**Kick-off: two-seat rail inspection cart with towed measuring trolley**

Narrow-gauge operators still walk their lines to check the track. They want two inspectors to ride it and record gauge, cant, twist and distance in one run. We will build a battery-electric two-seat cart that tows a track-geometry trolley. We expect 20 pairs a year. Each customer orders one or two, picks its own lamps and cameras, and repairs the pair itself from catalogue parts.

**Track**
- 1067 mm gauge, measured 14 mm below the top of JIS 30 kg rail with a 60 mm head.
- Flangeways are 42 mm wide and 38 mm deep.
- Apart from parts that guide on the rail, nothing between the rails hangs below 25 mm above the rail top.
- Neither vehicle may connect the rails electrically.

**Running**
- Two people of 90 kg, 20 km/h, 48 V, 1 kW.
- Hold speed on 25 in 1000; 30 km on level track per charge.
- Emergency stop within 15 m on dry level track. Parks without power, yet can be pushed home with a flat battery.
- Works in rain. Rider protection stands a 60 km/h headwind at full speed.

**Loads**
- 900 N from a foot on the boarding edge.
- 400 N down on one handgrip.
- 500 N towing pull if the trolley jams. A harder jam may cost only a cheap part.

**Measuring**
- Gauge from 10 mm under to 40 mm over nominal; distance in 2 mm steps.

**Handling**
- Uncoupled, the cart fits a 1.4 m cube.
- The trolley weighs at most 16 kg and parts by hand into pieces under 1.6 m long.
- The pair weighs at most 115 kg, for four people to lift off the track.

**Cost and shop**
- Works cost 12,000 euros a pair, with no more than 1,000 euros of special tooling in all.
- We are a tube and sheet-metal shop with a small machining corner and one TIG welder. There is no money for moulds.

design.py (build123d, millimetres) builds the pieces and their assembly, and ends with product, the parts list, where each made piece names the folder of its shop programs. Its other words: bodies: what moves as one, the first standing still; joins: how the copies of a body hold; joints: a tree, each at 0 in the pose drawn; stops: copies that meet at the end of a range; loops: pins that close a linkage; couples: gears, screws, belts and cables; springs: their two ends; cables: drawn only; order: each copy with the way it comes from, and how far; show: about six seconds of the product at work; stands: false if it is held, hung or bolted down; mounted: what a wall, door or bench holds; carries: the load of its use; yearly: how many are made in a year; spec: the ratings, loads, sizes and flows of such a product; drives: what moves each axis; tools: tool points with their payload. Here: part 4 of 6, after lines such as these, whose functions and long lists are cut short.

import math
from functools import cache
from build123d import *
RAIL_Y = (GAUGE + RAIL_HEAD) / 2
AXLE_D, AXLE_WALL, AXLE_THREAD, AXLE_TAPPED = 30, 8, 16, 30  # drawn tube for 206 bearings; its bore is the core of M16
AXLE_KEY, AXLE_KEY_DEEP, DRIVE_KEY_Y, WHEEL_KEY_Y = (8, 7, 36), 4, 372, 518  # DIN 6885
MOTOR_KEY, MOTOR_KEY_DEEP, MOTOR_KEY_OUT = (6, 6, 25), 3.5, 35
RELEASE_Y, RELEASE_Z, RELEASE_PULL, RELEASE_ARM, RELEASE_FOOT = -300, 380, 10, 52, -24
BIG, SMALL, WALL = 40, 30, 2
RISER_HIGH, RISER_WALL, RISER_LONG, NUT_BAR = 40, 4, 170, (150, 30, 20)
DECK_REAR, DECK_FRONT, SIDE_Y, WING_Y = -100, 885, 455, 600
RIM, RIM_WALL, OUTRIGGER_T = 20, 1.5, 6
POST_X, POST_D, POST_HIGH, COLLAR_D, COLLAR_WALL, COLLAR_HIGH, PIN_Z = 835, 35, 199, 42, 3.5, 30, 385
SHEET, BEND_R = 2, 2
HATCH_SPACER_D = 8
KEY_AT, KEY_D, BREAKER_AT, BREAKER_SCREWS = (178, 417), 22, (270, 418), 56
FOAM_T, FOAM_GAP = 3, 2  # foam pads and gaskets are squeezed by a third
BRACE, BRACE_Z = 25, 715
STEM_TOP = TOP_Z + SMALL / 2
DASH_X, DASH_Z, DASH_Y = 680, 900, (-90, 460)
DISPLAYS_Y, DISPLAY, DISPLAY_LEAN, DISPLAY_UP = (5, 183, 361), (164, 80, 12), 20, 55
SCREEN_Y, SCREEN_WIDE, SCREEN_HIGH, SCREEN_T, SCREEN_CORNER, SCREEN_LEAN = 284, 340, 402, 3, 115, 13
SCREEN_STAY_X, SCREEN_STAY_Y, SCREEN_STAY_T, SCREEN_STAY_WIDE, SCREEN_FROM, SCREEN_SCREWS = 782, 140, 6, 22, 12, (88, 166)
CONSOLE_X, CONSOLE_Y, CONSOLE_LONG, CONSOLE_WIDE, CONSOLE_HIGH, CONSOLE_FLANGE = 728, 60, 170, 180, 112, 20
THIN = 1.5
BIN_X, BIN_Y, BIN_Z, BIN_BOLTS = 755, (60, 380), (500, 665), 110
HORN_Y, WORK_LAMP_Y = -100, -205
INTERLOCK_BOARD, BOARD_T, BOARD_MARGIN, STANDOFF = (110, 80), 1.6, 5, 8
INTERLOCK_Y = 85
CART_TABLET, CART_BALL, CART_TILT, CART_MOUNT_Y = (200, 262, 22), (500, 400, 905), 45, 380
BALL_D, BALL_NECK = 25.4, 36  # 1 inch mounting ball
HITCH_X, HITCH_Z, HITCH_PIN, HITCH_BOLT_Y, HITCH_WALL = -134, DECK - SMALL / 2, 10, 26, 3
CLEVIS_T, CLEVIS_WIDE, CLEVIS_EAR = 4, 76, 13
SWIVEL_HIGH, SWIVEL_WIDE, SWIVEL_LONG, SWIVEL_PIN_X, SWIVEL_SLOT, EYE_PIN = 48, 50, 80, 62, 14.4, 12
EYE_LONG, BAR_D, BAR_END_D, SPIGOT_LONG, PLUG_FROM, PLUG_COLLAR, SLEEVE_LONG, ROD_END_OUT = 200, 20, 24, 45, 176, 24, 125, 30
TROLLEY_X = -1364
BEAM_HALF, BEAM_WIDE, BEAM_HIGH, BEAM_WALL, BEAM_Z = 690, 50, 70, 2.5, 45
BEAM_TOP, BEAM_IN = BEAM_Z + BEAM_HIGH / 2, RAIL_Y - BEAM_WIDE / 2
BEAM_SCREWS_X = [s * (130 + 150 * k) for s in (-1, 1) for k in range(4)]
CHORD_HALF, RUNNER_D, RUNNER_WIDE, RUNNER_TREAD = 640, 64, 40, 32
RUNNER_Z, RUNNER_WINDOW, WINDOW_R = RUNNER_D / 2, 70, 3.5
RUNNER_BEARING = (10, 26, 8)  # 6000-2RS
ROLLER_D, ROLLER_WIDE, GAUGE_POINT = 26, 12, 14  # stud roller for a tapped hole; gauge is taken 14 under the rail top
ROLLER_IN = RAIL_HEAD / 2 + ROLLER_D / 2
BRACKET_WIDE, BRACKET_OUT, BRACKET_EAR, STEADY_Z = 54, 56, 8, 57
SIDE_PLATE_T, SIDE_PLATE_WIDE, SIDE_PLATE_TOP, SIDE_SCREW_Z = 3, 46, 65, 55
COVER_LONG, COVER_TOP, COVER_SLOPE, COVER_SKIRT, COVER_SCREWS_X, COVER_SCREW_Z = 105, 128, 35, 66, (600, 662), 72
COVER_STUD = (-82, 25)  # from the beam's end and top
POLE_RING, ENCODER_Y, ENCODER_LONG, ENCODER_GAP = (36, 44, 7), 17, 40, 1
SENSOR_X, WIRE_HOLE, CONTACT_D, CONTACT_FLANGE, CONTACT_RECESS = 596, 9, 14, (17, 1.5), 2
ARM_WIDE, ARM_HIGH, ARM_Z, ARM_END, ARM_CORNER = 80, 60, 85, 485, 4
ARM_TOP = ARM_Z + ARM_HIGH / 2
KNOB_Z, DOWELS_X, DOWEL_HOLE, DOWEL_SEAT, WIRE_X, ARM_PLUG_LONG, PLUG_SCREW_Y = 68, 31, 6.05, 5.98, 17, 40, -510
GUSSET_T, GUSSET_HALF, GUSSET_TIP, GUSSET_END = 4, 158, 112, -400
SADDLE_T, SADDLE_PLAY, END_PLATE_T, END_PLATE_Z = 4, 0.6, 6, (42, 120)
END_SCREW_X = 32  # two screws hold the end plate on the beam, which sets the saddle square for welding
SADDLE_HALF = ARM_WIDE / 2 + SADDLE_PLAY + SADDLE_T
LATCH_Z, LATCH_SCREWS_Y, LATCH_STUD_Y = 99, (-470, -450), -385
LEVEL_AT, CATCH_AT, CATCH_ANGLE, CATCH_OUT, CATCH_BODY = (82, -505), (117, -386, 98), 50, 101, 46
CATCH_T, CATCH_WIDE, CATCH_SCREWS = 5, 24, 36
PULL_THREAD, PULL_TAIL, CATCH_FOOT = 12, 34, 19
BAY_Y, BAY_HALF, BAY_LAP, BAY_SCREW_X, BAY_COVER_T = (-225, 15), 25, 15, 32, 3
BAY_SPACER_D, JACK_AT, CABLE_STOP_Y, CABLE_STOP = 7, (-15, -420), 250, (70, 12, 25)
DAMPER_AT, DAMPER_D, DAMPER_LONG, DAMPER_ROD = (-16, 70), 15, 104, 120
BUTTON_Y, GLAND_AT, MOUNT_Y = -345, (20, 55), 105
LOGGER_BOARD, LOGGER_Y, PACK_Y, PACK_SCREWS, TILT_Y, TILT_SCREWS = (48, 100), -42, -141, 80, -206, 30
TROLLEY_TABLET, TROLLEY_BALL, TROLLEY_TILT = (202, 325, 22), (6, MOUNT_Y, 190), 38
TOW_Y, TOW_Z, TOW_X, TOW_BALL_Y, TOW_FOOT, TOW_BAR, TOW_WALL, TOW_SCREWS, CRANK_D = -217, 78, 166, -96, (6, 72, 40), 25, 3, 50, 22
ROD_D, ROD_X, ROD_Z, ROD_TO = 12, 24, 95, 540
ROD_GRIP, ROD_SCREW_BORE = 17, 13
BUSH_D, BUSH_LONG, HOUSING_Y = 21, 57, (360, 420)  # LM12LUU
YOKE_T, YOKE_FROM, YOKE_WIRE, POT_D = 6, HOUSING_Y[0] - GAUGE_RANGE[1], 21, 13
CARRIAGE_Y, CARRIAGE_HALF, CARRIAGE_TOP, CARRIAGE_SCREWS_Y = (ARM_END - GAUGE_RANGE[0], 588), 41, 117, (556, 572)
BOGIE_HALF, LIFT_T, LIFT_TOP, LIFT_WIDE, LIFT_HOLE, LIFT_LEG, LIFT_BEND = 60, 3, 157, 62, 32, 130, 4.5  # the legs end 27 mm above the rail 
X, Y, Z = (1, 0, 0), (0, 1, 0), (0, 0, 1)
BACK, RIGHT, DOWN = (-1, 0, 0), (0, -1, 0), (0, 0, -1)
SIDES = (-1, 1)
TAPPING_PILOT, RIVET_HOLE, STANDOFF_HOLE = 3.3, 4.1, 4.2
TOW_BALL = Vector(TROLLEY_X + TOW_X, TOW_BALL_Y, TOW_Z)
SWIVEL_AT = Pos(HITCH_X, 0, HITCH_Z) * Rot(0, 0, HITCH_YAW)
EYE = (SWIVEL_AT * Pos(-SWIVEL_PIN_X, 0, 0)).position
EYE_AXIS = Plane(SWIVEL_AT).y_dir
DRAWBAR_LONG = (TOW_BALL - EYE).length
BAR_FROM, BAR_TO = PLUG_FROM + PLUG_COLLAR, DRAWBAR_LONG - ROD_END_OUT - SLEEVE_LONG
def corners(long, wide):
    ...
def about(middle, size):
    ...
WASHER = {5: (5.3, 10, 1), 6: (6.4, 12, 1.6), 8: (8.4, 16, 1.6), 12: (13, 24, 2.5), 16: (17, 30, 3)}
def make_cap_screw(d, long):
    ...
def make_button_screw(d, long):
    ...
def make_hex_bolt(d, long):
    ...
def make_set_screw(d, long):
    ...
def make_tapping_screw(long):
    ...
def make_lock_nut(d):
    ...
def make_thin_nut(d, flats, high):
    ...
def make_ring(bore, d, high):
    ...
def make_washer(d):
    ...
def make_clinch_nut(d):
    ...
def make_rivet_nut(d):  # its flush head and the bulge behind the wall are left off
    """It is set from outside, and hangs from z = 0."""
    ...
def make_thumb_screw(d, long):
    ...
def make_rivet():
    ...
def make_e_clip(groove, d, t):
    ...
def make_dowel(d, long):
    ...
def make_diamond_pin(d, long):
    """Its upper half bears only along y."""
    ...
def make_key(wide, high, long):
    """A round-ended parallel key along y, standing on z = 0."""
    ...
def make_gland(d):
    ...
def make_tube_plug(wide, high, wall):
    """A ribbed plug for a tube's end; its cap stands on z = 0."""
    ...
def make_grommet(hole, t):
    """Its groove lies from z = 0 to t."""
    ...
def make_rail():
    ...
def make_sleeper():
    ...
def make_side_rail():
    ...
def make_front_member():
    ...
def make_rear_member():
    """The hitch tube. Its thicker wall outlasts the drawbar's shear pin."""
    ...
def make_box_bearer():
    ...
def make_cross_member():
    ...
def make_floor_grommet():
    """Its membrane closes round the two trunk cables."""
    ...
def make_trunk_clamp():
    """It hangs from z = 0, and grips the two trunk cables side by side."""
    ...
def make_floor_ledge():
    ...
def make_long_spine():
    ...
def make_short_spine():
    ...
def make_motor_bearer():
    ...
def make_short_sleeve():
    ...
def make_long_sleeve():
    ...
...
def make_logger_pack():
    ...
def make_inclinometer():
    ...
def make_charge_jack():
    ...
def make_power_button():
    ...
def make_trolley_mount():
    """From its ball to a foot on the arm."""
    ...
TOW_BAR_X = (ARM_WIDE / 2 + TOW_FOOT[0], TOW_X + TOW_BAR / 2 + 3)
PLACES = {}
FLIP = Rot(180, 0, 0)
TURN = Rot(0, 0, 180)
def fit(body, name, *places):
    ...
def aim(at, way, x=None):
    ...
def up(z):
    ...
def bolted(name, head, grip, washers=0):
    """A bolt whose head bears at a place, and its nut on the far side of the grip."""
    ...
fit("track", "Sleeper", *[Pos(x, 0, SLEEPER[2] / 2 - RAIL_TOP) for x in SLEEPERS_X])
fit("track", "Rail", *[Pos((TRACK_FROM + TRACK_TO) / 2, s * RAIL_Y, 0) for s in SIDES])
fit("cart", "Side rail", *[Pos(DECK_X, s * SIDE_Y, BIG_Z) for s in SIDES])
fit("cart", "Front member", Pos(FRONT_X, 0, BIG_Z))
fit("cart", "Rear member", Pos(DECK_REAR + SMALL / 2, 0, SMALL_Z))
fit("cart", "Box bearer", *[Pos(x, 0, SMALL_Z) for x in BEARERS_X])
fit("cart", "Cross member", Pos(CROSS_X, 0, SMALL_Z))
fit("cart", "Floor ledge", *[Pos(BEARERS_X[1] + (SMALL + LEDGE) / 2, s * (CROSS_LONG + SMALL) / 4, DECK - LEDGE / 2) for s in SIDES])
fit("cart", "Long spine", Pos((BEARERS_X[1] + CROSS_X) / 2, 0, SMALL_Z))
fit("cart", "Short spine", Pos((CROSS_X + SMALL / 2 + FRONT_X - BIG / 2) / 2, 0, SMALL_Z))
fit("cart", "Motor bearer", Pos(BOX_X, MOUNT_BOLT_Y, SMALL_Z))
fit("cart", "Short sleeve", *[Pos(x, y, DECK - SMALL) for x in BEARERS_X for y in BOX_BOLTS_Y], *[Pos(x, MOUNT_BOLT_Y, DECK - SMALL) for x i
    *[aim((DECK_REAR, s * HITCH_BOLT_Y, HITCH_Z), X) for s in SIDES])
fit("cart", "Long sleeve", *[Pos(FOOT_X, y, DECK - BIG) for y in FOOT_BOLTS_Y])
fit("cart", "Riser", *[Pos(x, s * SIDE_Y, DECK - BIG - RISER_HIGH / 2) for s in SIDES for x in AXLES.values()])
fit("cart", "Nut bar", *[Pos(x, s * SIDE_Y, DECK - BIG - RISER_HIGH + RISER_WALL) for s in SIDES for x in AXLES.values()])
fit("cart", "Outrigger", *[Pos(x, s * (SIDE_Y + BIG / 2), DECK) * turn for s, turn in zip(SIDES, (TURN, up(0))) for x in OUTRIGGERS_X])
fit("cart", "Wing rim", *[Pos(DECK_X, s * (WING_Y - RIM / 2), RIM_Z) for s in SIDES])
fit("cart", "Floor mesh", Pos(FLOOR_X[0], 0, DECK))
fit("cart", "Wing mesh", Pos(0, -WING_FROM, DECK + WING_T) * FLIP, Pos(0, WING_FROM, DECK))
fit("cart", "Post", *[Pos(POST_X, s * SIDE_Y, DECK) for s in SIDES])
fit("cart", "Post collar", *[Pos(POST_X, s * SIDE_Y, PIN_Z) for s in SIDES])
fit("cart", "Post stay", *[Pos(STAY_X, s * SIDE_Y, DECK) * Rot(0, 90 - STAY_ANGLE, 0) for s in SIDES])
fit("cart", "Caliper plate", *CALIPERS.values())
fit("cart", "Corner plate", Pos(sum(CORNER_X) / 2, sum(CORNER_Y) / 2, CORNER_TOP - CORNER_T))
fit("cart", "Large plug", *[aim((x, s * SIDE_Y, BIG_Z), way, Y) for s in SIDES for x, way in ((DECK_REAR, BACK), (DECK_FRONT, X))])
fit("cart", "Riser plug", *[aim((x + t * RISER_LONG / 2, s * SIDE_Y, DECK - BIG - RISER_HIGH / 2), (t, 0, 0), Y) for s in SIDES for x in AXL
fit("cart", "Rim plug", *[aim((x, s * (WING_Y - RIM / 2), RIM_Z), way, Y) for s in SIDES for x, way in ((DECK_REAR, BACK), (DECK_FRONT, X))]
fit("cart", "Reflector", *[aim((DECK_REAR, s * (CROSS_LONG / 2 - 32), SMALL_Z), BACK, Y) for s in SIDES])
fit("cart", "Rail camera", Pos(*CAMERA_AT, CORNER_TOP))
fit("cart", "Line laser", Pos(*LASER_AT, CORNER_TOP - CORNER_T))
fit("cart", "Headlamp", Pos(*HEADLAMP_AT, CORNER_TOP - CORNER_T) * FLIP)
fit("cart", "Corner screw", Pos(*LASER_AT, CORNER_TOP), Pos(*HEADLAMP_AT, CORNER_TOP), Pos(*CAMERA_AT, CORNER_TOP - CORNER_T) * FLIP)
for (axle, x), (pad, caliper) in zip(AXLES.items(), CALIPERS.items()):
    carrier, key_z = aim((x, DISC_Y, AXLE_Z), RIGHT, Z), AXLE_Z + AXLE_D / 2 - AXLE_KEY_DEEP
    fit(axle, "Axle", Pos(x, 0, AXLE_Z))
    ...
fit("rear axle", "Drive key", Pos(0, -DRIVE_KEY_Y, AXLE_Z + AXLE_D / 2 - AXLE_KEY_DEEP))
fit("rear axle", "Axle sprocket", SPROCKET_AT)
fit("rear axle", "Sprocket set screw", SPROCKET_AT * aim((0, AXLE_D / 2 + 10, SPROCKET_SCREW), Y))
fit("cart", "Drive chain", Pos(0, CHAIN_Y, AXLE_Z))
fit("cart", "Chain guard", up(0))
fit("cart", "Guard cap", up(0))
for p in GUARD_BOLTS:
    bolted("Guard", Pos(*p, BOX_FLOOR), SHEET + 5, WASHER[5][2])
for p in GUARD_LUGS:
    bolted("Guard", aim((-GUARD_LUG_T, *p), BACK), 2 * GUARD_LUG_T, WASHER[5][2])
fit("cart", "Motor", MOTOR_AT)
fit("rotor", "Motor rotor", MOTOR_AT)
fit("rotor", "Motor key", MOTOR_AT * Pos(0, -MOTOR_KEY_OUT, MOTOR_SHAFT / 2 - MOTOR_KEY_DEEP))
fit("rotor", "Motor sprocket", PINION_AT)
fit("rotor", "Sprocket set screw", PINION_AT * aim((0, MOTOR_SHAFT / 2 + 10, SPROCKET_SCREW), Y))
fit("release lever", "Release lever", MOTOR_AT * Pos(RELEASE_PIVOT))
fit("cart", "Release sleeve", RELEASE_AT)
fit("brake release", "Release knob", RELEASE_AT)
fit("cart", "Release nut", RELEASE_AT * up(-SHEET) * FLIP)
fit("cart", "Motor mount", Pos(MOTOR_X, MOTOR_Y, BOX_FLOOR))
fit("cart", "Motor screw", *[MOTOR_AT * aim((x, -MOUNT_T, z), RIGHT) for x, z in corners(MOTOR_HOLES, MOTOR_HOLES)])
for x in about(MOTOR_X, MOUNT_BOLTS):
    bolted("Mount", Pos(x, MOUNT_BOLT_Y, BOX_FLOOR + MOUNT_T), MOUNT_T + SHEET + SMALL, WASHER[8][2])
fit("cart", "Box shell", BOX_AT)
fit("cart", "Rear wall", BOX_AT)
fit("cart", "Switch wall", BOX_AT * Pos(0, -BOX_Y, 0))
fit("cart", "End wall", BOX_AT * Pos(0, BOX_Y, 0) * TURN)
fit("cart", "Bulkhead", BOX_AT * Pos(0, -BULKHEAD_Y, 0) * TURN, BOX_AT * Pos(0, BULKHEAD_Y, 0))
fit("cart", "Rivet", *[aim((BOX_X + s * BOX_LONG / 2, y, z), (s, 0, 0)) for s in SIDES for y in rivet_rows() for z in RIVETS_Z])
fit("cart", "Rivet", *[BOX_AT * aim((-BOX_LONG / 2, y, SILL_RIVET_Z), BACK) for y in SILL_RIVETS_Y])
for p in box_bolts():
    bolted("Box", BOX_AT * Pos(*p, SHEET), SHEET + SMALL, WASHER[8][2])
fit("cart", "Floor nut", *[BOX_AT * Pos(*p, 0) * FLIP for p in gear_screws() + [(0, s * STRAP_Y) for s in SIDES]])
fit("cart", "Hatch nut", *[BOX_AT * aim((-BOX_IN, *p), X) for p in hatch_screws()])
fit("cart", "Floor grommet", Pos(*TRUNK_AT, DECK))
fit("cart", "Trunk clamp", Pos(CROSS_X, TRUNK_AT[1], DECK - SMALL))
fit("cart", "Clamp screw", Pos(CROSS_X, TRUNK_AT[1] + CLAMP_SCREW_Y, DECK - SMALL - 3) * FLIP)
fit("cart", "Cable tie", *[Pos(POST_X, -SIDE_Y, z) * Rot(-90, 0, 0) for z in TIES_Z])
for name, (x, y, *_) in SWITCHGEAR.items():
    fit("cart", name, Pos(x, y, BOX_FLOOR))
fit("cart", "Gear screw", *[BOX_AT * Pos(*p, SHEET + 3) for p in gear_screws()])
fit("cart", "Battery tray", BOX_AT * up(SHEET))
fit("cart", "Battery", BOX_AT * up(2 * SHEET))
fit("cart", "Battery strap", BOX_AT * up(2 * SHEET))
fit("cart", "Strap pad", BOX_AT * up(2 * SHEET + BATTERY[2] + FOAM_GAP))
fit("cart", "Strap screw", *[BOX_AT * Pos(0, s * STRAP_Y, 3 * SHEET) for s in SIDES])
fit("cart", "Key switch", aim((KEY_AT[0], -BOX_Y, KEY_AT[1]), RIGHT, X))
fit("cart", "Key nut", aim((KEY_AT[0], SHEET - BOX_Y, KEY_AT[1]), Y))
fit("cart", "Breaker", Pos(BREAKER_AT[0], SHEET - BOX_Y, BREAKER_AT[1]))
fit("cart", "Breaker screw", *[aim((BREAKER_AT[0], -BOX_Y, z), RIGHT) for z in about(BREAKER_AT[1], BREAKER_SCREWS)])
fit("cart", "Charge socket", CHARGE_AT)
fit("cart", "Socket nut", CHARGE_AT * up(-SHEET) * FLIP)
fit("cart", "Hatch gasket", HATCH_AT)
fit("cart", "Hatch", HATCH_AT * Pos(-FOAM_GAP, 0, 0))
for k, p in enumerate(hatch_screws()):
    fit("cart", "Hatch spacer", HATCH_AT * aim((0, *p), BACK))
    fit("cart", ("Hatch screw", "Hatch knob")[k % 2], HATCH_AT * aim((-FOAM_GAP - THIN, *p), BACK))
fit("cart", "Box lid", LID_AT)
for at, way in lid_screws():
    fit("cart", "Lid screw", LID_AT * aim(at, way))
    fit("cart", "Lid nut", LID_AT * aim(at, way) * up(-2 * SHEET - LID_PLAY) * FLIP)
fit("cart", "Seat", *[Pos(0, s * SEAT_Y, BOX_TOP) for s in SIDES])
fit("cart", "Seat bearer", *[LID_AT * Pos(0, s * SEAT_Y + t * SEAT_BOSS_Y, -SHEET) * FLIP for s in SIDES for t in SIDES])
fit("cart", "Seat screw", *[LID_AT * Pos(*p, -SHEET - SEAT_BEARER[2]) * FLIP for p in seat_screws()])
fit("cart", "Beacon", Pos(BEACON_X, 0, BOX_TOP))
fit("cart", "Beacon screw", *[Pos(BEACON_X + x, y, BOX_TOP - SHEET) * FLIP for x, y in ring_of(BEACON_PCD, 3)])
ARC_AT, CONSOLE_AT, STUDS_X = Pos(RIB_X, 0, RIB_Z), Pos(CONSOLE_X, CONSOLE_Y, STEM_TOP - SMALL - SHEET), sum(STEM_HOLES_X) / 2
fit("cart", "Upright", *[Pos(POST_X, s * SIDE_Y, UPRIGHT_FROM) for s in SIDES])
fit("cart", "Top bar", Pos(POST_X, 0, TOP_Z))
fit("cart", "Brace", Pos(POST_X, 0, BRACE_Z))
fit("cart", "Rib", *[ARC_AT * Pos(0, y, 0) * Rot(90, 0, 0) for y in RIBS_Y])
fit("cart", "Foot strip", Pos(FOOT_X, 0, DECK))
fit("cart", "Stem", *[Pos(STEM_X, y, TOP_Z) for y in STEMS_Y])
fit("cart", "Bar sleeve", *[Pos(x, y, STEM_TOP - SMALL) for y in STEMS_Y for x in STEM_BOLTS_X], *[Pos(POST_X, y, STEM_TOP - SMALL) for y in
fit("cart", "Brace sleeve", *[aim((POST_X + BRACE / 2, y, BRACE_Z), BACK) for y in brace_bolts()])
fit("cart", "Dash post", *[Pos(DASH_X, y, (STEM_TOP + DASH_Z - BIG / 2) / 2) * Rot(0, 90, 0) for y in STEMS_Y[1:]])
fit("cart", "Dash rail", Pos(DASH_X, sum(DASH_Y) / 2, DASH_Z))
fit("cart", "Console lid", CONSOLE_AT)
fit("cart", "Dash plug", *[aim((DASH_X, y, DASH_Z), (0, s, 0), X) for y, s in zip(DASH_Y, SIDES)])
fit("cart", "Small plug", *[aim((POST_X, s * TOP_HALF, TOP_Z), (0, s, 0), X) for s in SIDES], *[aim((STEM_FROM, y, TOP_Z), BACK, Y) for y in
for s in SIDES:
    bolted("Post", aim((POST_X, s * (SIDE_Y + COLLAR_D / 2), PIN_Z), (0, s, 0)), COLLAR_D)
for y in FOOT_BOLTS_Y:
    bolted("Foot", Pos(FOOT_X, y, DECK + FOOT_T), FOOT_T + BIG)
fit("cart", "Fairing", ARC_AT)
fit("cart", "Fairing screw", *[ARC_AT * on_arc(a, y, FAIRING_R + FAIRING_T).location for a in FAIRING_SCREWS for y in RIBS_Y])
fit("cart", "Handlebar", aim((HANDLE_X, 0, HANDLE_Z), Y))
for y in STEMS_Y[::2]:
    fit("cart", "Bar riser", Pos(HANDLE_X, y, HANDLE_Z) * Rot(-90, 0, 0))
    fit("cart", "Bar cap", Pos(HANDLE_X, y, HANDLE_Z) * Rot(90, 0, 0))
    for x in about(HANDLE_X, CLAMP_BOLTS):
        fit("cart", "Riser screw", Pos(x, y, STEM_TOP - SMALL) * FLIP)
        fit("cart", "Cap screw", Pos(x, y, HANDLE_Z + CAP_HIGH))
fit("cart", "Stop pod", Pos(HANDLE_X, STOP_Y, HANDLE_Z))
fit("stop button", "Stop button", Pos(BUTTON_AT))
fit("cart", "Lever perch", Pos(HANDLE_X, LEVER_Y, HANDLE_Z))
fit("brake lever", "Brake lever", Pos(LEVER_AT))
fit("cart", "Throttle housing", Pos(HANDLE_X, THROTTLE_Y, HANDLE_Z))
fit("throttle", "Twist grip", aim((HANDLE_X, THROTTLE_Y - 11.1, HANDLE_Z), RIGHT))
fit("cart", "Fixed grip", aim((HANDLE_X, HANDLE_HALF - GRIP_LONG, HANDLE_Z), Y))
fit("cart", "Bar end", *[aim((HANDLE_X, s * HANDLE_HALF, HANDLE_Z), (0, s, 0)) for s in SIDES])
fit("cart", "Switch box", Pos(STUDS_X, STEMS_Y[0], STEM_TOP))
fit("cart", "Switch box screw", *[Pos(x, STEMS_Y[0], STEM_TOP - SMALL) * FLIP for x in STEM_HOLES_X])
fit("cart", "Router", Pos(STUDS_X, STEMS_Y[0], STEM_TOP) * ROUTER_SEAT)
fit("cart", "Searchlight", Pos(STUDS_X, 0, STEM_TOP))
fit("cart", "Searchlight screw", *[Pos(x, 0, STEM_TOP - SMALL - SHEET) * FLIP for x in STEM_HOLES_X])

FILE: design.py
for y in DISPLAYS_Y:
    bracket = Pos(DASH_X - BIG / 2, y, DASH_Z)
    fit("cart", "Display bracket", bracket)
    fit("cart", "Display", bracket * DISPLAY_SEAT)
    fit("cart", "Display screw", *[bracket * DISPLAY_SEAT * Pos(0, s * 16, -SHEET) * FLIP for s in SIDES])
    fit("cart", "Dash screw", *[bracket * aim((-SHEET, s * 16, 0), BACK) for s in SIDES])
fit("cart", "Charger", aim((DASH_X - BIG / 2, DASH_Y[1] - 32, DASH_Z), BACK, Z))
for y in screen_stays():
    stay = Pos(POST_X, y, STEM_TOP)
    fit("cart", "Screen stay", stay)
    bolted("Stay", stay * up(SCREEN_STAY_T), SCREEN_STAY_T + SMALL)
    for v in SCREEN_SCREWS:
        fit("cart", "Screen washer", stay * SCREEN_PLANE.location * Pos(0, v, SCREEN_T))
        bolted("Screen", stay * SCREEN_PLANE.location * Pos(0, v, SCREEN_T + 1), SCREEN_STAY_T + SCREEN_T + 1)
SCREENS_AT = [Pos(POST_X, s * SCREEN_Y, STEM_TOP) * SCREEN_PLANE.location * Pos(0, SCREEN_FROM, 0) for s in SIDES]
fit("cart", "Windscreen", *SCREENS_AT)
fit("cart", "Side camera", SCREENS_AT[0] * Pos(SCREEN_WIDE / 2, 0, 0) * Rot(0, 0, math.degrees(math.atan2(5, SCREEN_HIGH))) * Pos(0, 92, 0))
INTERLOCK_AT = CONSOLE_AT * Pos(0, INTERLOCK_Y - CONSOLE_Y, SHEET) * FLIP
fit("cart", "Console nut", *[CONSOLE_AT * Pos(*p, SHEET) for p in console_screws()])
fit("cart", "Console standoff", *[INTERLOCK_AT * Pos(*p, 0) for p in board_holes(INTERLOCK_BOARD)])
fit("cart", "Interlock board", INTERLOCK_AT * up(STANDOFF))
fit("cart", "Interlock screw", *[INTERLOCK_AT * Pos(*p, STANDOFF + BOARD_T) for p in board_holes(INTERLOCK_BOARD)])
fit("cart", "Console", CONSOLE_AT)
fit("cart", "Console grommet", *[CONSOLE_AT * aim(*port) for port in CONSOLE_PORTS])
fit("cart", "Console screw", *[CONSOLE_AT * Pos(*p, -THIN) * FLIP for p in console_screws()])
fit("cart", "Bin", BIN_AT := Pos(BIN_X, sum(BIN_Y) / 2, BIN_Z[0]))
fit("cart", "Bin back", BIN_AT)
fit("cart", "Horn", Pos(POST_X - BRACE / 2, HORN_Y, BRACE_Z))
fit("cart", "Work lamp", Pos(POST_X - BRACE / 2, WORK_LAMP_Y, BRACE_Z))
for y, (front, back) in zip(brace_bolts(), ((0, 3), (0, 3), (THIN, 0), (THIN, 0))):
    bolted("Brace", aim((POST_X + BRACE / 2 + front, y, BRACE_Z), X), front + BRACE + back)
fit("cart", "Cart mount", Pos(CART_BALL))

# hitch and drawbar
HITCH_AT, DRAWBAR_AT = Pos(HITCH_X, 0, HITCH_Z), aim(EYE, TOW_BALL - EYE, EYE_AXIS)
EYE_PIN_AT = aim(EYE - EYE_AXIS * SWIVEL_WIDE / 2, -EYE_AXIS, Z)
fit("cart", "Clevis", HITCH_AT)
for s in SIDES:
    bolted("Hitch", aim((DECK_REAR - CLEVIS_T, s * HITCH_BOLT_Y, HITCH_Z), BACK), CLEVIS_T + SMALL)
fit("cart", "Yaw pin", YAW_PIN_AT := HITCH_AT * up(CLEVIS_HALF) * Rot(0, 0, 90))
fit("cart", "Yaw clip", YAW_PIN_AT * up(R_CLIP_Z))
fit("swivel", "Swivel", SWIVEL_AT)
fit("swivel", "Pitch pin", EYE_PIN_AT)

fit("swivel", "Pitch clip", EYE_PIN_AT * up(-SWIVEL_WIDE - 0.32) * FLIP)
fit("drawbar", "Eye bolt", DRAWBAR_AT)
fit("drawbar", "Eye nut", DRAWBAR_AT * up(PLUG_FROM) * FLIP)
fit("drawbar", "Drawbar plug", DRAWBAR_AT * up(PLUG_FROM))
fit("drawbar", "Drawbar tube", DRAWBAR_AT * up(BAR_FROM))
fit("drawbar", "Drawbar sleeve", DRAWBAR_AT * up(DRAWBAR_LONG - ROD_END_OUT) * FLIP)
fit("drawbar", "Drawbar pin", DRAWBAR_AT * aim((-BAR_D / 2, 0, BAR_FROM + BAR_PIN_IN), X))
fit("drawbar", "Shear pin", DRAWBAR_AT * aim((-BAR_D / 2, 0, BAR_TO - BAR_PIN_IN), X))
fit("drawbar", "Drawbar ring", *[DRAWBAR_AT * up(z) for z in (BAR_FROM + 120, BAR_TO - 105)])
fit("drawbar", "Rod end nut", DRAWBAR_AT * up(DRAWBAR_LONG - ROD_END_OUT))
fit("drawbar", "Rod end", DRAWBAR_AT * up(DRAWBAR_LONG))
fit("trolley", "Rod end ball", aim(TOW_BALL, Y))
fit("trolley", "Tow screw", aim(TOW_BALL, Y) * up(7))

# trolley
TROLLEY_AT = Pos(TROLLEY_X, 0, 0)
BEAM_AT, BOGIE_AT = TROLLEY_AT * Pos(0, -RAIL_Y, 0), TROLLEY_AT * Pos(0, RAIL_Y, 0) * TURN
STATIONS = {"rear": ("trolley", BEAM_AT * Pos(-CHORD_HALF, 0, 0)), "front": ("trolley", BEAM_AT * Pos(CHORD_HALF, 0, 0)), "far": ("gauge slide", BOGIE_AT)}
fit("trolley", "Beam", BEAM_AT * up(BEAM_Z))
fit("gauge slide", "Bogie", BOGIE_AT * up(BEAM_Z))
for name, (body, station) in STATIONS.items():
    hub, outside = station * aim((0, 0, RUNNER_Z), Y), -BEAM_WIDE / 2 - SIDE_PLATE_T
    bearings = [hub * up(z) for z in (-RUNNER_WIDE / 2, RUNNER_WIDE / 2 - RUNNER_BEARING[2])]
    fit(f"{name} runner", "Runner", hub)
    fit(f"{name} runner", "Bearing outer", *bearings)
    fit(body, "Bearing inner", *bearings)
    fit(body, "Wheel spacer", hub * up(RUNNER_BEARING[2] - RUNNER_WIDE / 2))
    fit(body, "Side spacer", hub * FLIP * up(RUNNER_WIDE / 2), hub * up(RUNNER_WIDE / 2))
    fit(body, "Runner pin", station * aim((0, outside, RUNNER_Z), RIGHT, X))
    fit(body, "Side plate", station * Pos(0, -BEAM_WIDE / 2, 0))
    fit(body, "Side screw", station * aim((0, outside, SIDE_SCREW_Z), RIGHT))
    fit(body, "Roller bracket", station)
    fit(body, "Roller guard", station)
    fit(body, "Roller guard screw", *[station * Pos(*p, SHOE_SEAT) * FLIP for p in SHOE_BOLTS])
    fit(body, "Bracket dowel", station * aim((0, BEAM_WIDE / 2 + BRACKET_EAR, STEADY_Z), RIGHT))
    fit(body, "Roller stud", station * Pos(0, ROLLER_IN, ROLLER_TOP))
    fit(f"{name} roller", "Roller ring", station * Pos(0, ROLLER_IN, -GAUGE_POINT - ROLLER_WIDE / 2))
for s, end in zip(SIDES, (BEAM_AT * TURN, BEAM_AT)):
    fit("trolley", "End cover", end * Pos(BEAM_HALF, 0, BEAM_TOP))
    fit("trolley", "Cover screw", *[end * aim((x, t * (BEAM_WIDE / 2 + THIN), COVER_SCREW_Z), (0, t, 0)) for t in SIDES for x in COVER_SCREWS_X])
    fit("trolley", "Cover nut", *[end * aim((x, t * BEAM_WIDE / 2, COVER_SCREW_Z), (0, t, 0)) for t in SIDES for x in COVER_SCREWS_X])
    fit("trolley", "Cover stud", end * aim((BEAM_HALF + COVER_STUD[0], BEAM_WIDE / 2 + THIN, BEAM_TOP + COVER_STUD[1]), Y))
    fit("trolley", "Beam plug", end * aim((BEAM_HALF, 0, BEAM_Z), X, Y))
    fit("trolley", "Bumper", end * aim((BEAM_HALF + 4, 0, BEAM_Z), X))
fit("trolley", "Beam screw", *[BEAM_AT * aim((x, -BEAM_WIDE / 2, BEAM_Z), RIGHT) for x in BEAM_SCREWS_X])
fit("rear runner", "Pole ring", BEAM_AT * aim((-CHORD_HALF, RUNNER_WIDE / 2, RUNNER_Z), RIGHT))
fit("trolley", "Encoder", BEAM_AT * Pos(-CHORD_HALF, ENCODER_Y, ENCODER_Z))
fit("trolley", "Encoder nut", BEAM_AT * Pos(-CHORD_HALF, ENCODER_Y, BEAM_TOP))
fit("trolley", "Rail sensor", BEAM_AT * Pos(SENSOR_X, 0, 4))
fit("trolley", "Sensor nut", BEAM_AT * Pos(SENSOR_X, 0, BEAM_TOP) * Rot(0, 0, 30))
CONTACT_AT = BEAM_AT * aim((WIRE_X, BEAM_WIDE / 2, KNOB_Z), Y)
fit("trolley", "Beam socket", CONTACT_AT)
fit("trolley", "Arm contact", CONTACT_AT * up(CONTACT_RECESS) * FLIP)
fit("trolley", "Wire grommet", *[BEAM_AT * Pos(*p, BEAM_TOP - BEAM_WALL) for p in (ENCODER_WIRE, SENSOR_WIRE)], TROLLEY_AT * aim((ARM_WIDE / 2, *CABLE_PORT), BACK))
fit("trolley", "Knob sleeve", BEAM_AT * aim((0, -BEAM_WIDE / 2, KNOB_Z), Y))
fit("trolley", "Gusset", BEAM_AT * up(BEAM_TOP))
fit("trolley", "Saddle", BEAM_AT * up(SADDLE_TOP))
fit("trolley", "End plate", BEAM_AT * Pos(0, -BEAM_WIDE / 2, KNOB_Z))
fit("trolley", "End screw", *[BEAM_AT * aim((s * END_SCREW_X, -BEAM_WIDE / 2 - END_PLATE_T, KNOB_Z), RIGHT) for s in SIDES])
fit("trolley", "Clamp knob", BEAM_AT * aim((0, -BEAM_WIDE / 2 - END_PLATE_T, KNOB_Z), RIGHT, Z))
for s in SIDES:
    fit("trolley", "Latch", TROLLEY_AT * aim((s * SADDLE_HALF, sum(LATCH_SCREWS_Y) / 2, LATCH_Z), (s, 0, 0), Y))
    fit("trolley", "Latch screw", *[TROLLEY_AT * aim((s * (SADDLE_HALF + 2), y, LATCH_Z), (s, 0, 0)) for y in LATCH_SCREWS_Y])
    fit("trolley", "Latch keeper", TROLLEY_AT * aim((s * ARM_WIDE / 2, LATCH_STUD_Y, LATCH_Z), (s, 0, 0)))
    fit("trolley", "Keeper nut", TROLLEY_AT * aim((s * ARM_WIDE / 2, LATCH_STUD_Y, LATCH_Z), (s, 0, 0)))
fit("trolley", "Level", TROLLEY_AT * Pos(*LEVEL_AT, BEAM_TOP + GUSSET_T))
ARM_AT, ARM_UNDER, ARM_FLOOR, ARM_ROOF = (TROLLEY_AT * up(z) for z in (ARM_Z, ARM_Z - ARM_HIGH / 2, ARM_Z - ARM_HIGH / 2 + BEAM_WALL, ARM_TOP))
fit("trolley", "Arm", ARM_AT)
fit("trolley", "Arm plug", ARM_AT * Pos(0, -BEAM_IN, 0))
fit("trolley", "Arm dowel", TROLLEY_AT * aim((-DOWELS_X, 12 - BEAM_IN, KNOB_Z), RIGHT))
fit("trolley", "Diamond pin", TROLLEY_AT * aim((DOWELS_X, 12 - BEAM_IN, KNOB_Z), RIGHT, X))
CATCH_BASE = ARM_ROOF * Pos(0, CATCH_AT[1], 0)
fit("trolley", "Catch bracket", CATCH_BASE)
fit("trolley", "Catch foot nut", *[ARM_ROOF * Pos(*p, 0) for p in CATCH_FEET])
fit("trolley", "Catch screw", *[ARM_ROOF * Pos(*p, CATCH_T) for p in CATCH_FEET])
fit("trolley", "Catch sleeve", CATCH_BASE * CATCH_SEAT * up(CATCH_T))
fit("catch", "Catch knob", CATCH_BASE * CATCH_SEAT * up(CATCH_T))
fit("trolley", "Catch nut", CATCH_BASE * CATCH_SEAT * FLIP)
fit("trolley", "Block screw", *[ARM_UNDER * Pos(*p, 0) * FLIP for p in BLOCK_SCREWS])
fit("trolley", "Cable stop", ARM_FLOOR * Pos(0, CABLE_STOP_Y, 0))
fit("trolley", "Damper", TROLLEY_AT * aim((DAMPER_AT[0], CABLE_STOP_Y - CABLE_STOP[1] / 2, DAMPER_AT[1]), Y))
fit("gauge slide", "Damper rod", TROLLEY_AT * aim((DAMPER_AT[0], YOKE_FROM, DAMPER_AT[1]), RIGHT))
fit("trolley", "Slide housing", ARM_AT * Pos(0, HOUSING_Y[0], 0))


def on_slide(x, y, way=Y):
    return TROLLEY_AT * aim((x, y, ROD_Z), way)


for x in about(0, 2 * ROD_X):
    fit("trolley", "Linear bush", on_slide(x, HOUSING_Y[1] - BUSH_LONG))
    fit("trolley", "Gauge spring", on_slide(x, HOUSING_Y[1]))
    fit("gauge slide", "Guide rod", on_slide(x, YOKE_FROM))
    fit("gauge slide", "Yoke screw", on_slide(x, YOKE_FROM - YOKE_T, RIGHT))
    fit("gauge slide", "Rod washer", on_slide(x, ROD_TO + ROD_GRIP))
    fit("gauge slide", "Rod screw", on_slide(x, ROD_TO + ROD_GRIP + WASHER[6][2]))
fit("trolley", "Potentiometer", on_slide(0, HOUSING_Y[1]))
fit("trolley", "Pot set screw", TROLLEY_AT * Pos(0, sum(HOUSING_Y) / 2, ROD_Z + POT_D / 2 + 8))
fit("gauge slide", "Pot rod", on_slide(0, CARRIAGE_Y[0] + 10, RIGHT))
fit("gauge slide", "Yoke", TROLLEY_AT * Pos(0, YOKE_FROM, ROD_Z))
fit("gauge slide", "Carriage", TROLLEY_AT * Pos(0, CARRIAGE_Y[0], ROD_Z))
fit("gauge slide", "Slide cover", TROLLEY_AT * Pos(0, CARRIAGE_Y[0], CARRIAGE_TOP))
fit("gauge slide", "Carriage screw", *[TROLLEY_AT * Pos(0, y, CARRIAGE_TOP + THIN) for y in CARRIAGE_SCREWS_Y])
fit("gauge slide", "Bogie nut", *[TROLLEY_AT * Pos(0, y, BEAM_TOP - BEAM_WALL) * FLIP for y in CARRIAGE_SCREWS_Y])
fit("gauge slide", "Lift handle", BOGIE_AT * up(LIFT_TOP))
fit("gauge slide", "Handle grommet", BOGIE_AT * up(LIFT_TOP - LIFT_T))
LOGGER_AT = ARM_UNDER * Pos(0, LOGGER_Y, 0)
fit("trolley", "Logger standoff", *[LOGGER_AT * Pos(*p, 0) for p in board_holes(LOGGER_BOARD)])
fit("trolley", "Logger board", LOGGER_AT * up(STANDOFF))
fit("trolley", "Logger screw", *[LOGGER_AT * Pos(*p, STANDOFF + BOARD_T) for p in board_holes(LOGGER_BOARD)])
fit("trolley", "Logger pack", ARM_FLOOR * Pos(0, PACK_Y, 0))
fit("trolley", "Inclinometer", ARM_FLOOR * Pos(0, TILT_Y, 0))
fit("trolley", "Bay foot nut", *[ARM_UNDER * Pos(*p, 0) * FLIP for p in PACK_FEET + TILT_FEET])
fit("trolley", "Bay foot screw", *[ARM_FLOOR * Pos(*p, 3) for p in PACK_FEET + TILT_FEET])
fit("trolley", "Bay gasket", ARM_ROOF)
fit("trolley", "Bay spacer", *[ARM_ROOF * Pos(*p, 0) for p in BAY_SCREWS])
fit("trolley", "Bay cover", ARM_ROOF * up(FOAM_GAP))
fit("trolley", "Bay nut", *[ARM_ROOF * Pos(*p, 0) for p in BAY_SCREWS])
fit("trolley", "Bay screw", *[ARM_ROOF * Pos(*p, FOAM_GAP + BAY_COVER_T) for p in BAY_SCREWS])
fit("trolley", "Charge jack", ARM_UNDER * Pos(*JACK_AT, 0) * FLIP)
fit("trolley", "Power button", ARM_ROOF * Pos(0, BUTTON_Y, 0))
fit("trolley", "Arm gland", ARM_ROOF * Pos(*GLAND_AT, 0))
fit("trolley", "Gland nut", ARM_ROOF * Pos(*GLAND_AT, -BEAM_WALL) * FLIP)
fit("trolley", "Trolley mount", TROLLEY_AT * Pos(TROLLEY_BALL))
fit("trolley", "Arm nut", *[ARM_ROOF * Pos(*p, 0) for p in MOUNT_SCREWS])
fit("trolley", "Mount screw", *[ARM_ROOF * Pos(*p, 5) for p in MOUNT_SCREWS])
fit("trolley", "Tow foot", TROLLEY_AT * Pos(ARM_WIDE / 2, TOW_Y, TOW_Z))
fit("trolley", "Tow backing", TROLLEY_AT * Pos(ARM_WIDE / 2 - BEAM_WALL, TOW_Y, TOW_Z))
fit("trolley", "Tow bar", TROLLEY_AT * Pos(sum(TOW_BAR_X) / 2, TOW_Y, TOW_Z))
fit("trolley", "Tow plug", TROLLEY_AT * aim((TOW_BAR_X[1], TOW_Y, TOW_Z), X, Y))
fit("trolley", "Tow crank", TROLLEY_AT * aim((TOW_X, TOW_Y + TOW_BAR / 2, TOW_Z), Y))
for y in about(TOW_Y, TOW_SCREWS):
    fit("trolley", "Tow foot screw", TROLLEY_AT * aim((TOW_BAR_X[0], y, TOW_Z), X))
TABLETS = {"Cart": Pos(CART_BALL) * CART_FACING, "Trolley": TROLLEY_AT * Pos(TROLLEY_BALL) * TROLLEY_FACING}
for name, ball in TABLETS.items():
    body = f"{name.lower()} tablet"
    fit(body, f"{name} ball plate", ball)
    fit(body, f"{name} tablet", ball * up(BALL_NECK))
    fit(body, f"{name} tablet screw", *[ball * Pos(*p, BALL_NECK - 4) * FLIP for p in corners(38, 30)])


def copies(name, piece):
    return [place * piece for _, place in PLACES[name]]


if __name__ == "__main__":
    assembly = Compound(children=[
        *copies("Sleeper", make_sleeper()),  # Sleeper
        *copies("Rail", make_rail()),  # Rail
        *copies("Side rail", make_side_rail()),  # Side rail
        *copies("Front member", make_front_member()),  # Front member
        *copies("Rear member", make_rear_member()),  # Rear member
        *copies("Box bearer", make_box_bearer()),  # Box bearer
        *copies("Cross member", make_cross_member()),  # Cross member
        *copies("Floor ledge", make_floor_ledge()),  # Floor ledge
        *copies("Long spine", make_long_spine()),  # Long spine
        *copies("Short spine", make_short_spine()),  # Short spine
        *copies("Motor bearer", make_motor_bearer()),  # Motor bearer
        *copies("Short sleeve", make_short_sleeve()),  # Short sleeve
        *copies("Long sleeve", make_long_sleeve()),  # Long sleeve
        *copies("Riser", make_riser()),  # Riser
        *copies("Nut bar", make_nut_bar()),  # Nut bar
        *copies("Outrigger", make_outrigger()),  # Outrigger
        *copies("Wing rim", make_wing_rim()),  # Wing rim
        *copies("Floor mesh", make_floor_mesh()),  # Floor mesh
        *copies("Wing mesh", make_wing_mesh()),  # Wing mesh
        *copies("Post", make_post()),  # Post
        *copies("Post collar", make_post_collar()),  # Post collar
        *copies("Post stay", make_post_stay()),  # Post stay
        *copies("Caliper plate", make_caliper_plate()),  # Caliper plate
        *copies("Corner plate", make_corner_plate()),  # Corner plate
        *copies("Large plug", make_tube_plug(BIG, BIG, WALL)),  # Large plug
        *copies("Riser plug", make_tube_plug(BIG, RISER_HIGH, RISER_WALL)),  # Riser plug
        *copies("Rim plug", make_tube_plug(RIM, RIM, WALL)),  # Rim plug
        *copies("Reflector", make_reflector()),  # Reflector
        *copies("Rail camera", make_rail_camera()),  # Rail camera
        *copies("Line laser", make_line_laser()),  # Line laser
        *copies("Headlamp", make_headlamp()),  # Headlamp
        *copies("Corner screw", make_button_screw(6, 12)),  # Corner screw
        *copies("Axle", make_axle()),  # Axle
        *copies("Drive key", make_key(*AXLE_KEY)),  # Drive key
        *copies("Disc key", make_key(*AXLE_KEY)),  # Disc key
        *copies("Sprocket set screw", make_set_screw(6, 10)),  # Sprocket set screw
        *copies("Carrier set screw", make_set_screw(6, 12)),  # Carrier set screw
        *copies("Pillow block", make_pillow_block()),  # Pillow block
        *copies("Block ring", make_block_ring()),  # Block ring
        *copies("Ring set screw", make_set_screw(6, 5)),  # Ring set screw
        *copies("Wheel key", make_key(*AXLE_KEY)),  # Wheel key
        *copies("Wheel hub", make_wheel_hub()),  # Wheel hub
        *copies("Wheel", make_wheel()),  # Wheel
        *copies("Wheel washer", make_washer(6)),  # Wheel washer
        *copies("Wheel screw", make_cap_screw(6, 45)),  # Wheel screw
        *copies("Axle washer", make_washer(16)),  # Axle washer
        *copies("Axle bolt", make_hex_bolt(AXLE_THREAD, 35)),  # Axle bolt
        *copies("Block washer", make_washer(12)),  # Block washer
        *copies("Block bolt", make_hex_bolt(12, 40)),  # Block bolt
        *copies("Axle sprocket", make_axle_sprocket()),  # Axle sprocket
        *copies("Disc carrier", make_disc_carrier()),  # Disc carrier
        *copies("Brake disc", make_brake_disc()),  # Brake disc
        *copies("Disc screw", make_button_screw(5, 12)),  # Disc screw
        *copies("Caliper bracket", make_caliper_bracket()),  # Caliper bracket
        *copies("Caliper", make_caliper()),  # Caliper
        *copies("Fixed pad", make_fixed_pad()),  # Fixed pad
        *copies("Brake pad", make_brake_pad()),  # Brake pad
        *copies("Caliper screw", make_cap_screw(6, 16)),  # Caliper screw
        *copies("Drive chain", make_drive_chain()),  # Drive chain
        *copies("Chain guard", make_chain_guard()),  # Chain guard

        *copies("Guard cap", make_guard_cap()),  # Guard cap
        *copies("Guard bolt", make_cap_screw(5, 16)),  # Guard bolt
        *copies("Guard washer", make_washer(5)),  # Guard washer
        *copies("Guard nut", make_lock_nut(5)),  # Guard nut
        *copies("Motor", make_motor()),  # Motor
        *copies("Motor rotor", make_motor_rotor()),  # Motor rotor
        *copies("Release lever", make_release_lever()),  # Release lever
        *copies("Release sleeve", make_pull_sleeve(8)),  # Release sleeve
        *copies("Release knob", make_pull_knob(RELEASE_FOOT, 13, 32)),  # Release knob
        *copies("Release nut", make_thin_nut(PULL_THREAD, 18, 6)),  # Release nut
        *copies("Motor key", make_key(*MOTOR_KEY)),  # Motor key
        *copies("Motor sprocket", make_motor_sprocket()),  # Motor sprocket
        *copies("Motor mount", make_motor_mount()),  # Motor mount
        *copies("Motor screw", make_cap_screw(6, 16)),  # Motor screw
        *copies("Mount bolt", make_hex_bolt(8, 50)),  # Mount bolt
        *copies("Mount nut", make_lock_nut(8)),  # Mount nut
        *copies("Mount washer", make_washer(8)),  # Mount washer
        *copies("Box shell", make_box_shell()),  # Box shell
        *copies("Rear wall", make_rear_wall()),  # Rear wall
        *copies("Switch wall", make_switch_wall()),  # Switch wall
        *copies("End wall", make_end_wall()),  # End wall
        *copies("Bulkhead", make_bulkhead()),  # Bulkhead
        *copies("Rivet", make_rivet()),  # Rivet
        *copies("Box bolt", make_hex_bolt(8, 45)),  # Box bolt
        *copies("Box nut", make_lock_nut(8)),  # Box nut
        *copies("Box washer", make_washer(8)),  # Box washer
        *copies("Floor nut", make_clinch_nut(5)),  # Floor nut
        *copies("Hatch nut", make_clinch_nut(5)),  # Hatch nut
        *copies("Floor grommet", make_floor_grommet()),  # Floor grommet
        *copies("Trunk clamp", make_trunk_clamp()),  # Trunk clamp
        *copies("Clamp screw", make_tapping_screw(9.5)),  # Clamp screw
        *copies("Cable tie", make_cable_tie()),  # Cable tie
        *copies("Controller", make_switchgear("Controller")),  # Controller
        *copies("Contactor", make_switchgear("Contactor")),  # Contactor
        *copies("Fuse holder", make_switchgear("Fuse holder")),  # Fuse holder
        *copies("Key fuse", make_switchgear("Key fuse")),  # Key fuse
        *copies("Converter", make_switchgear("Converter")),  # Converter
        *copies("Gear screw", make_button_screw(5, 8)),  # Gear screw
        *copies("Battery tray", make_battery_tray()),  # Battery tray
        *copies("Battery", make_battery()),  # Battery
        *copies("Battery strap", make_battery_strap()),  # Battery strap
        *copies("Strap pad", make_strap_pad()),  # Strap pad
        *copies("Strap screw", make_button_screw(5, 10)),  # Strap screw
        *copies("Key switch", make_key_switch()),  # Key switch
        *copies("Key nut", make_thin_nut(KEY_D, 27, 4)),  # Key nut
        *copies("Charge socket", make_charge_socket()),  # Charge socket
        *copies("Socket nut", make_thin_nut(KEY_D, 27, 4)),  # Socket nut
        *copies("Breaker", make_breaker()),  # Breaker
        *copies("Breaker screw", make_button_screw(4, 8)),  # Breaker screw
        *copies("Hatch", make_hatch()),  # Hatch
        *copies("Hatch gasket", make_hatch_gasket()),  # Hatch gasket
        *copies("Hatch spacer", make_ring(5.2, HATCH_SPACER_D, FOAM_GAP)),  # Hatch spacer
        *copies("Hatch screw", make_button_screw(5, 10)),  # Hatch screw
        *copies("Hatch knob", make_thumb_screw(5, 10)),  # Hatch knob
        *copies("Box lid", make_box_lid()),  # Box lid
        *copies("Lid nut", make_clinch_nut(5)),  # Lid nut
        *copies("Lid screw", make_button_screw(5, 8)),  # Lid screw
        *copies("Seat", make_seat()),  # Seat
        *copies("Seat bearer", make_seat_bearer()),  # Seat bearer
        *copies("Seat screw", make_cap_screw(6, 16)),  # Seat screw
        *copies("Beacon", make_beacon()),  # Beacon
        *copies("Beacon screw", make_button_screw(5, 12)),  # Beacon screw
        *copies("Upright", make_upright()),  # Upright
        *copies("Top bar", make_top_bar()),  # Top bar
        *copies("Brace", make_brace()),  # Brace
        *copies("Rib", make_rib()),  # Rib
        *copies("Foot strip", make_foot_strip()),  # Foot strip
        *copies("Stem", make_stem()),  # Stem
        *copies("Bar sleeve", make_bar_sleeve()),  # Bar sleeve
        *copies("Brace sleeve", make_brace_sleeve()),  # Brace sleeve
        *copies("Dash post", make_dash_post()),  # Dash post
        *copies("Dash rail", make_dash_rail()),  # Dash rail
        *copies("Console lid", make_console_lid()),  # Console lid
        *copies("Dash plug", make_tube_plug(BIG, BIG, WALL)),  # Dash plug
        *copies("Small plug", make_tube_plug(SMALL, SMALL, WALL)),  # Small plug
        *copies("Post bolt", make_cap_screw(6, 50)),  # Post bolt
        *copies("Post nut", make_lock_nut(6)),  # Post nut
        *copies("Foot bolt", make_cap_screw(6, 55)),  # Foot bolt
        *copies("Foot nut", make_lock_nut(6)),  # Foot nut
        *copies("Fairing", make_fairing()),  # Fairing
        *copies("Fairing screw", make_tapping_screw(13)),  # Fairing screw
        *copies("Handlebar", make_handlebar()),  # Handlebar
        *copies("Bar riser", make_bar_riser()),  # Bar riser
        *copies("Bar cap", make_bar_cap()),  # Bar cap
        *copies("Riser screw", make_cap_screw(6, 40)),  # Riser screw
        *copies("Cap screw", make_cap_screw(6, 25)),  # Cap screw
        *copies("Stop pod", make_stop_pod()),  # Stop pod
        *copies("Stop button", make_stop_button()),  # Stop button
        *copies("Lever perch", make_lever_perch()),  # Lever perch
        *copies("Brake lever", make_brake_lever()),  # Brake lever
        *copies("Throttle housing", make_throttle_housing()),  # Throttle housing
        *copies("Twist grip", make_twist_grip()),  # Twist grip
        *copies("Fixed grip", make_fixed_grip()),  # Fixed grip
        *copies("Bar end", make_bar_end()),  # Bar end
        *copies("Switch box", make_switch_box()),  # Switch box
        *copies("Switch box screw", make_cap_screw(6, 40)),  # Switch box screw
        *copies("Router", make_router()),  # Router
        *copies("Searchlight", make_searchlight()),  # Searchlight
        *copies("Searchlight screw", make_cap_screw(6, 45)),  # Searchlight screw
        *copies("Display bracket", make_display_bracket()),  # Display bracket
        *copies("Display", make_display()),  # Display
        *copies("Display screw", make_button_screw(4, 8)),  # Display screw
        *copies("Dash screw", make_tapping_screw(9.5)),  # Dash screw
        *copies("Charger", make_charger()),  # Charger
        *copies("Screen stay", make_screen_stay()),  # Screen stay
        *copies("Stay bolt", make_cap_screw(6, 45)),  # Stay bolt
        *copies("Stay nut", make_lock_nut(6)),  # Stay nut
        *copies("Screen washer", make_washer(5)),  # Screen washer
        *copies("Screen bolt", make_cap_screw(5, 18)),  # Screen bolt
        *copies("Screen nut", make_lock_nut(5)),  # Screen nut
        *copies("Windscreen", make_windscreen()),  # Windscreen
        *copies("Side camera", make_side_camera()),  # Side camera
        *copies("Console nut", make_clinch_nut(4)),  # Console nut
        *copies("Console standoff", make_ring(3, STANDOFF_HOLE, STANDOFF)),  # Console standoff
        *copies("Interlock board", make_interlock_board()),  # Interlock board
        *copies("Interlock screw", make_button_screw(3, 6)),  # Interlock screw
        *copies("Console", make_console()),  # Console
        *copies("Console grommet", make_grommet(CONSOLE_PORT_D, SHEET)),  # Console grommet
        *copies("Console screw", make_button_screw(4, 6)),  # Console screw
        *copies("Bin", make_bin()),  # Bin
        *copies("Bin back", make_bin_back()),  # Bin back
        *copies("Horn", make_horn()),  # Horn
        *copies("Work lamp", make_work_lamp()),  # Work lamp
        *copies("Brace bolt", make_cap_screw(5, 35)),  # Brace bolt
        *copies("Brace nut", make_lock_nut(5)),  # Brace nut
        *copies("Cart mount", make_cart_mount()),  # Cart mount
        *copies("Cart ball plate", make_ball_plate()),  # Cart ball plate
        *copies("Cart tablet", make_tablet(CART_TABLET)),  # Cart tablet
        *copies("Cart tablet screw", make_button_screw(4, 10)),  # Cart tablet screw
        *copies("Clevis", make_clevis()),  # Clevis
        *copies("Hitch bolt", make_cap_screw(8, 45)),  # Hitch bolt
        *copies("Hitch nut", make_lock_nut(8)),  # Hitch nut
        *copies("Yaw pin", make_hitch_pin()),  # Yaw pin
        *copies("Yaw clip", make_r_clip()),  # Yaw clip
        *copies("Swivel", make_swivel()),  # Swivel
        *copies("Pitch pin", make_pitch_pin()),  # Pitch pin
        *copies("Pitch clip", make_e_clip(*E_CLIP)),  # Pitch clip
        *copies("Eye bolt", make_eye_bolt()),  # Eye bolt
        *copies("Eye nut", make_thin_nut(12, 18, 6)),  # Eye nut
        *copies("Drawbar plug", make_drawbar_plug()),  # Drawbar plug
        *copies("Drawbar tube", make_drawbar_tube()),  # Drawbar tube
        *copies("Drawbar sleeve", make_drawbar_sleeve()),  # Drawbar sleeve
        *copies("Drawbar pin", make_dowel(BAR_PIN, BAR_D)),  # Drawbar pin
        *copies("Shear pin", make_dowel(SHEAR_PIN, BAR_D)),  # Shear pin
        *copies("Drawbar ring", make_ring(BAR_D - 0.6, 27, 22)),  # Drawbar ring
        *copies("Rod end nut", make_thin_nut(10, 16, 5)),  # Rod end nut
        *copies("Rod end", make_rod_end()),  # Rod end
        *copies("Rod end ball", make_rod_end_ball()),  # Rod end ball
        *copies("Tow screw", make_cap_screw(10, 35)),  # Tow screw
        *copies("Beam", make_beam()),  # Beam
        *copies("Bogie", make_bogie()),  # Bogie
        *copies("Runner", make_runner()),  # Runner
        *copies("Bearing outer", make_ring(15.3, *RUNNER_BEARING[1:])),  # Bearing outer
        *copies("Bearing inner", make_ring(RUNNER_BEARING[0], 15.1, RUNNER_BEARING[2])),  # Bearing inner
        *copies("Wheel spacer", make_wheel_spacer()),  # Wheel spacer
        *copies("Side spacer", make_side_spacer()),  # Side spacer
        *copies("Runner pin", make_runner_pin()),  # Runner pin
        *copies("Side plate", make_side_plate()),  # Side plate
        *copies("Side screw", make_button_screw(4, 6)),  # Side screw
        *copies("Roller bracket", make_roller_bracket()),  # Roller bracket
        *copies("Bracket dowel", make_dowel(6, 10)),  # Bracket dowel
        *copies("Roller stud", make_roller_stud()),  # Roller stud
        *copies("Roller ring", make_roller_ring()),  # Roller ring
        *copies("Roller guard", make_roller_guard()),  # Roller guard
        *copies("Roller guard screw", make_cap_screw(5, 30)),  # Roller guard screw
        *copies("End cover", make_end_cover()),  # End cover
        *copies("Cover nut", make_rivet_nut(4)),  # Cover nut
        *copies("Cover screw", make_button_screw(4, 12)),  # Cover screw
        *copies("Cover stud", make_tapping_screw(9.5)),  # Cover stud
        *copies("Beam screw", make_button_screw(4, 6)),  # Beam screw
        *copies("Beam plug", make_tube_plug(BEAM_WIDE, BEAM_HIGH, BEAM_WALL)),  # Beam plug
        *copies("Bumper", make_bumper()),  # Bumper
        *copies("Encoder nut", make_thin_nut(8, 13, 4)),  # Encoder nut
        *copies("Encoder", make_encoder()),  # Encoder
        *copies("Pole ring", make_ring(*POLE_RING)),  # Pole ring
        *copies("Rail sensor", make_rail_sensor()),  # Rail sensor
        *copies("Sensor nut", make_thin_nut(12, 18, 6)),  # Sensor nut
        *copies("Wire grommet", make_grommet(WIRE_HOLE, BEAM_WALL)),  # Wire grommet
        *copies("Beam socket", make_beam_socket()),  # Beam socket
        *copies("Arm contact", make_arm_contact()),  # Arm contact
        *copies("Knob sleeve", make_knob_sleeve()),  # Knob sleeve
        *copies("Gusset", make_gusset()),  # Gusset
        *copies("Saddle", make_saddle()),  # Saddle
        *copies("End plate", make_end_plate()),  # End plate
        *copies("End screw", make_button_screw(4, 10)),  # End screw
        *copies("Clamp knob", make_clamp_knob()),  # Clamp knob
        *copies("Latch", make_latch()),  # Latch
        *copies("Latch screw", make_button_screw(4, 6)),  # Latch screw
        *copies("Latch keeper", make_latch_keeper()),  # Latch keeper
        *copies("Keeper nut", make_rivet_nut(5)),  # Keeper nut
        *copies("Level", make_level()),  # Level
        *copies("Catch bracket", make_catch_bracket()),  # Catch bracket
        *copies("Catch sleeve", make_pull_sleeve(CATCH_BODY)),  # Catch sleeve
        *copies("Catch knob", make_pull_knob(CATCH_FOOT, CATCH_OUT, 16)),  # Catch knob
        *copies("Catch nut", make_thin_nut(PULL_THREAD, 18, 6)),  # Catch nut
        *copies("Catch foot nut", make_rivet_nut(5)),  # Catch foot nut
        *copies("Catch screw", make_button_screw(5, 16)),  # Catch screw
        *copies("Arm", make_arm()),  # Arm
        *copies("Arm plug", make_arm_plug()),  # Arm plug
        *copies("Arm dowel", make_dowel(6, 20)),  # Arm dowel
        *copies("Diamond pin", make_diamond_pin(6, 20)),  # Diamond pin
        *copies("Block screw", make_button_screw(5, 12)),  # Block screw
        *copies("Cable stop", make_cable_stop()),  # Cable stop
        *copies("Damper", make_damper()),  # Damper
        *copies("Damper rod", make_dowel(4, DAMPER_ROD)),  # Damper rod
        *copies("Slide housing", make_slide_housing()),  # Slide housing
        *copies("Linear bush", make_ring(ROD_D + 0.02, BUSH_D, BUSH_LONG)),  # Linear bush
        *copies("Gauge spring", make_gauge_spring()),  # Gauge spring
        *copies("Guide rod", make_guide_rod()),  # Guide rod
        *copies("Yoke screw", make_cap_screw(6, 16)),  # Yoke screw
        *copies("Rod washer", make_washer(6)),  # Rod washer
        *copies("Rod screw", make_cap_screw(6, 30)),  # Rod screw
        *copies("Potentiometer", make_potentiometer()),  # Potentiometer
        *copies("Pot set screw", make_set_screw(5, 8)),  # Pot set screw
        *copies("Pot rod", make_dowel(4, POT_ROD)),  # Pot rod
        *copies("Yoke", make_yoke()),  # Yoke
        *copies("Carriage", make_carriage()),  # Carriage
        *copies("Slide cover", make_slide_cover()),  # Slide cover
        *copies("Carriage screw", make_cap_screw(5, 45)),  # Carriage screw
        *copies("Bogie nut", make_clinch_nut(5)),  # Bogie nut
        *copies("Lift handle", make_lift_handle()),  # Lift handle
        *copies("Handle grommet", make_grommet(LIFT_HOLE, LIFT_T)),  # Handle grommet
        *copies("Logger standoff", make_ring(3, STANDOFF_HOLE, STANDOFF)),  # Logger standoff
        *copies("Logger board", make_logger_board()),  # Logger board
        *copies("Logger screw", make_button_screw(3, 6)),  # Logger screw
        *copies("Logger pack", make_logger_pack()),  # Logger pack
        *copies("Inclinometer", make_inclinometer()),  # Inclinometer
        *copies("Bay foot nut", make_clinch_nut(4)),  # Bay foot nut
        *copies("Bay foot screw", make_button_screw(4, 8)),  # Bay foot screw
        *copies("Bay gasket", make_bay_gasket()),  # Bay gasket
        *copies("Bay cover", make_bay_cover()),  # Bay cover
        *copies("Bay nut", make_rivet_nut(4)),  # Bay nut
        *copies("Bay spacer", make_ring(4.2, BAY_SPACER_D, FOAM_GAP)),  # Bay spacer
        *copies("Bay screw", make_button_screw(4, 16)),  # Bay screw
        *copies("Charge jack", make_charge_jack()),  # Charge jack
        *copies("Power button", make_power_button()),  # Power button
        *copies("Gland nut", make_thin_nut(12, 17, 4)),  # Gland nut
        *copies("Arm gland", make_gland(12)),  # Arm gland
        *copies("Trolley mount", make_trolley_mount()),  # Trolley mount
        *copies("Arm nut", make_rivet_nut(5)),  # Arm nut
        *copies("Mount screw", make_button_screw(5, 16)),  # Mount screw
        *copies("Trolley ball plate", make_ball_plate()),  # Trolley ball plate
        *copies("Trolley tablet", make_tablet(TROLLEY_TABLET)),  # Trolley tablet
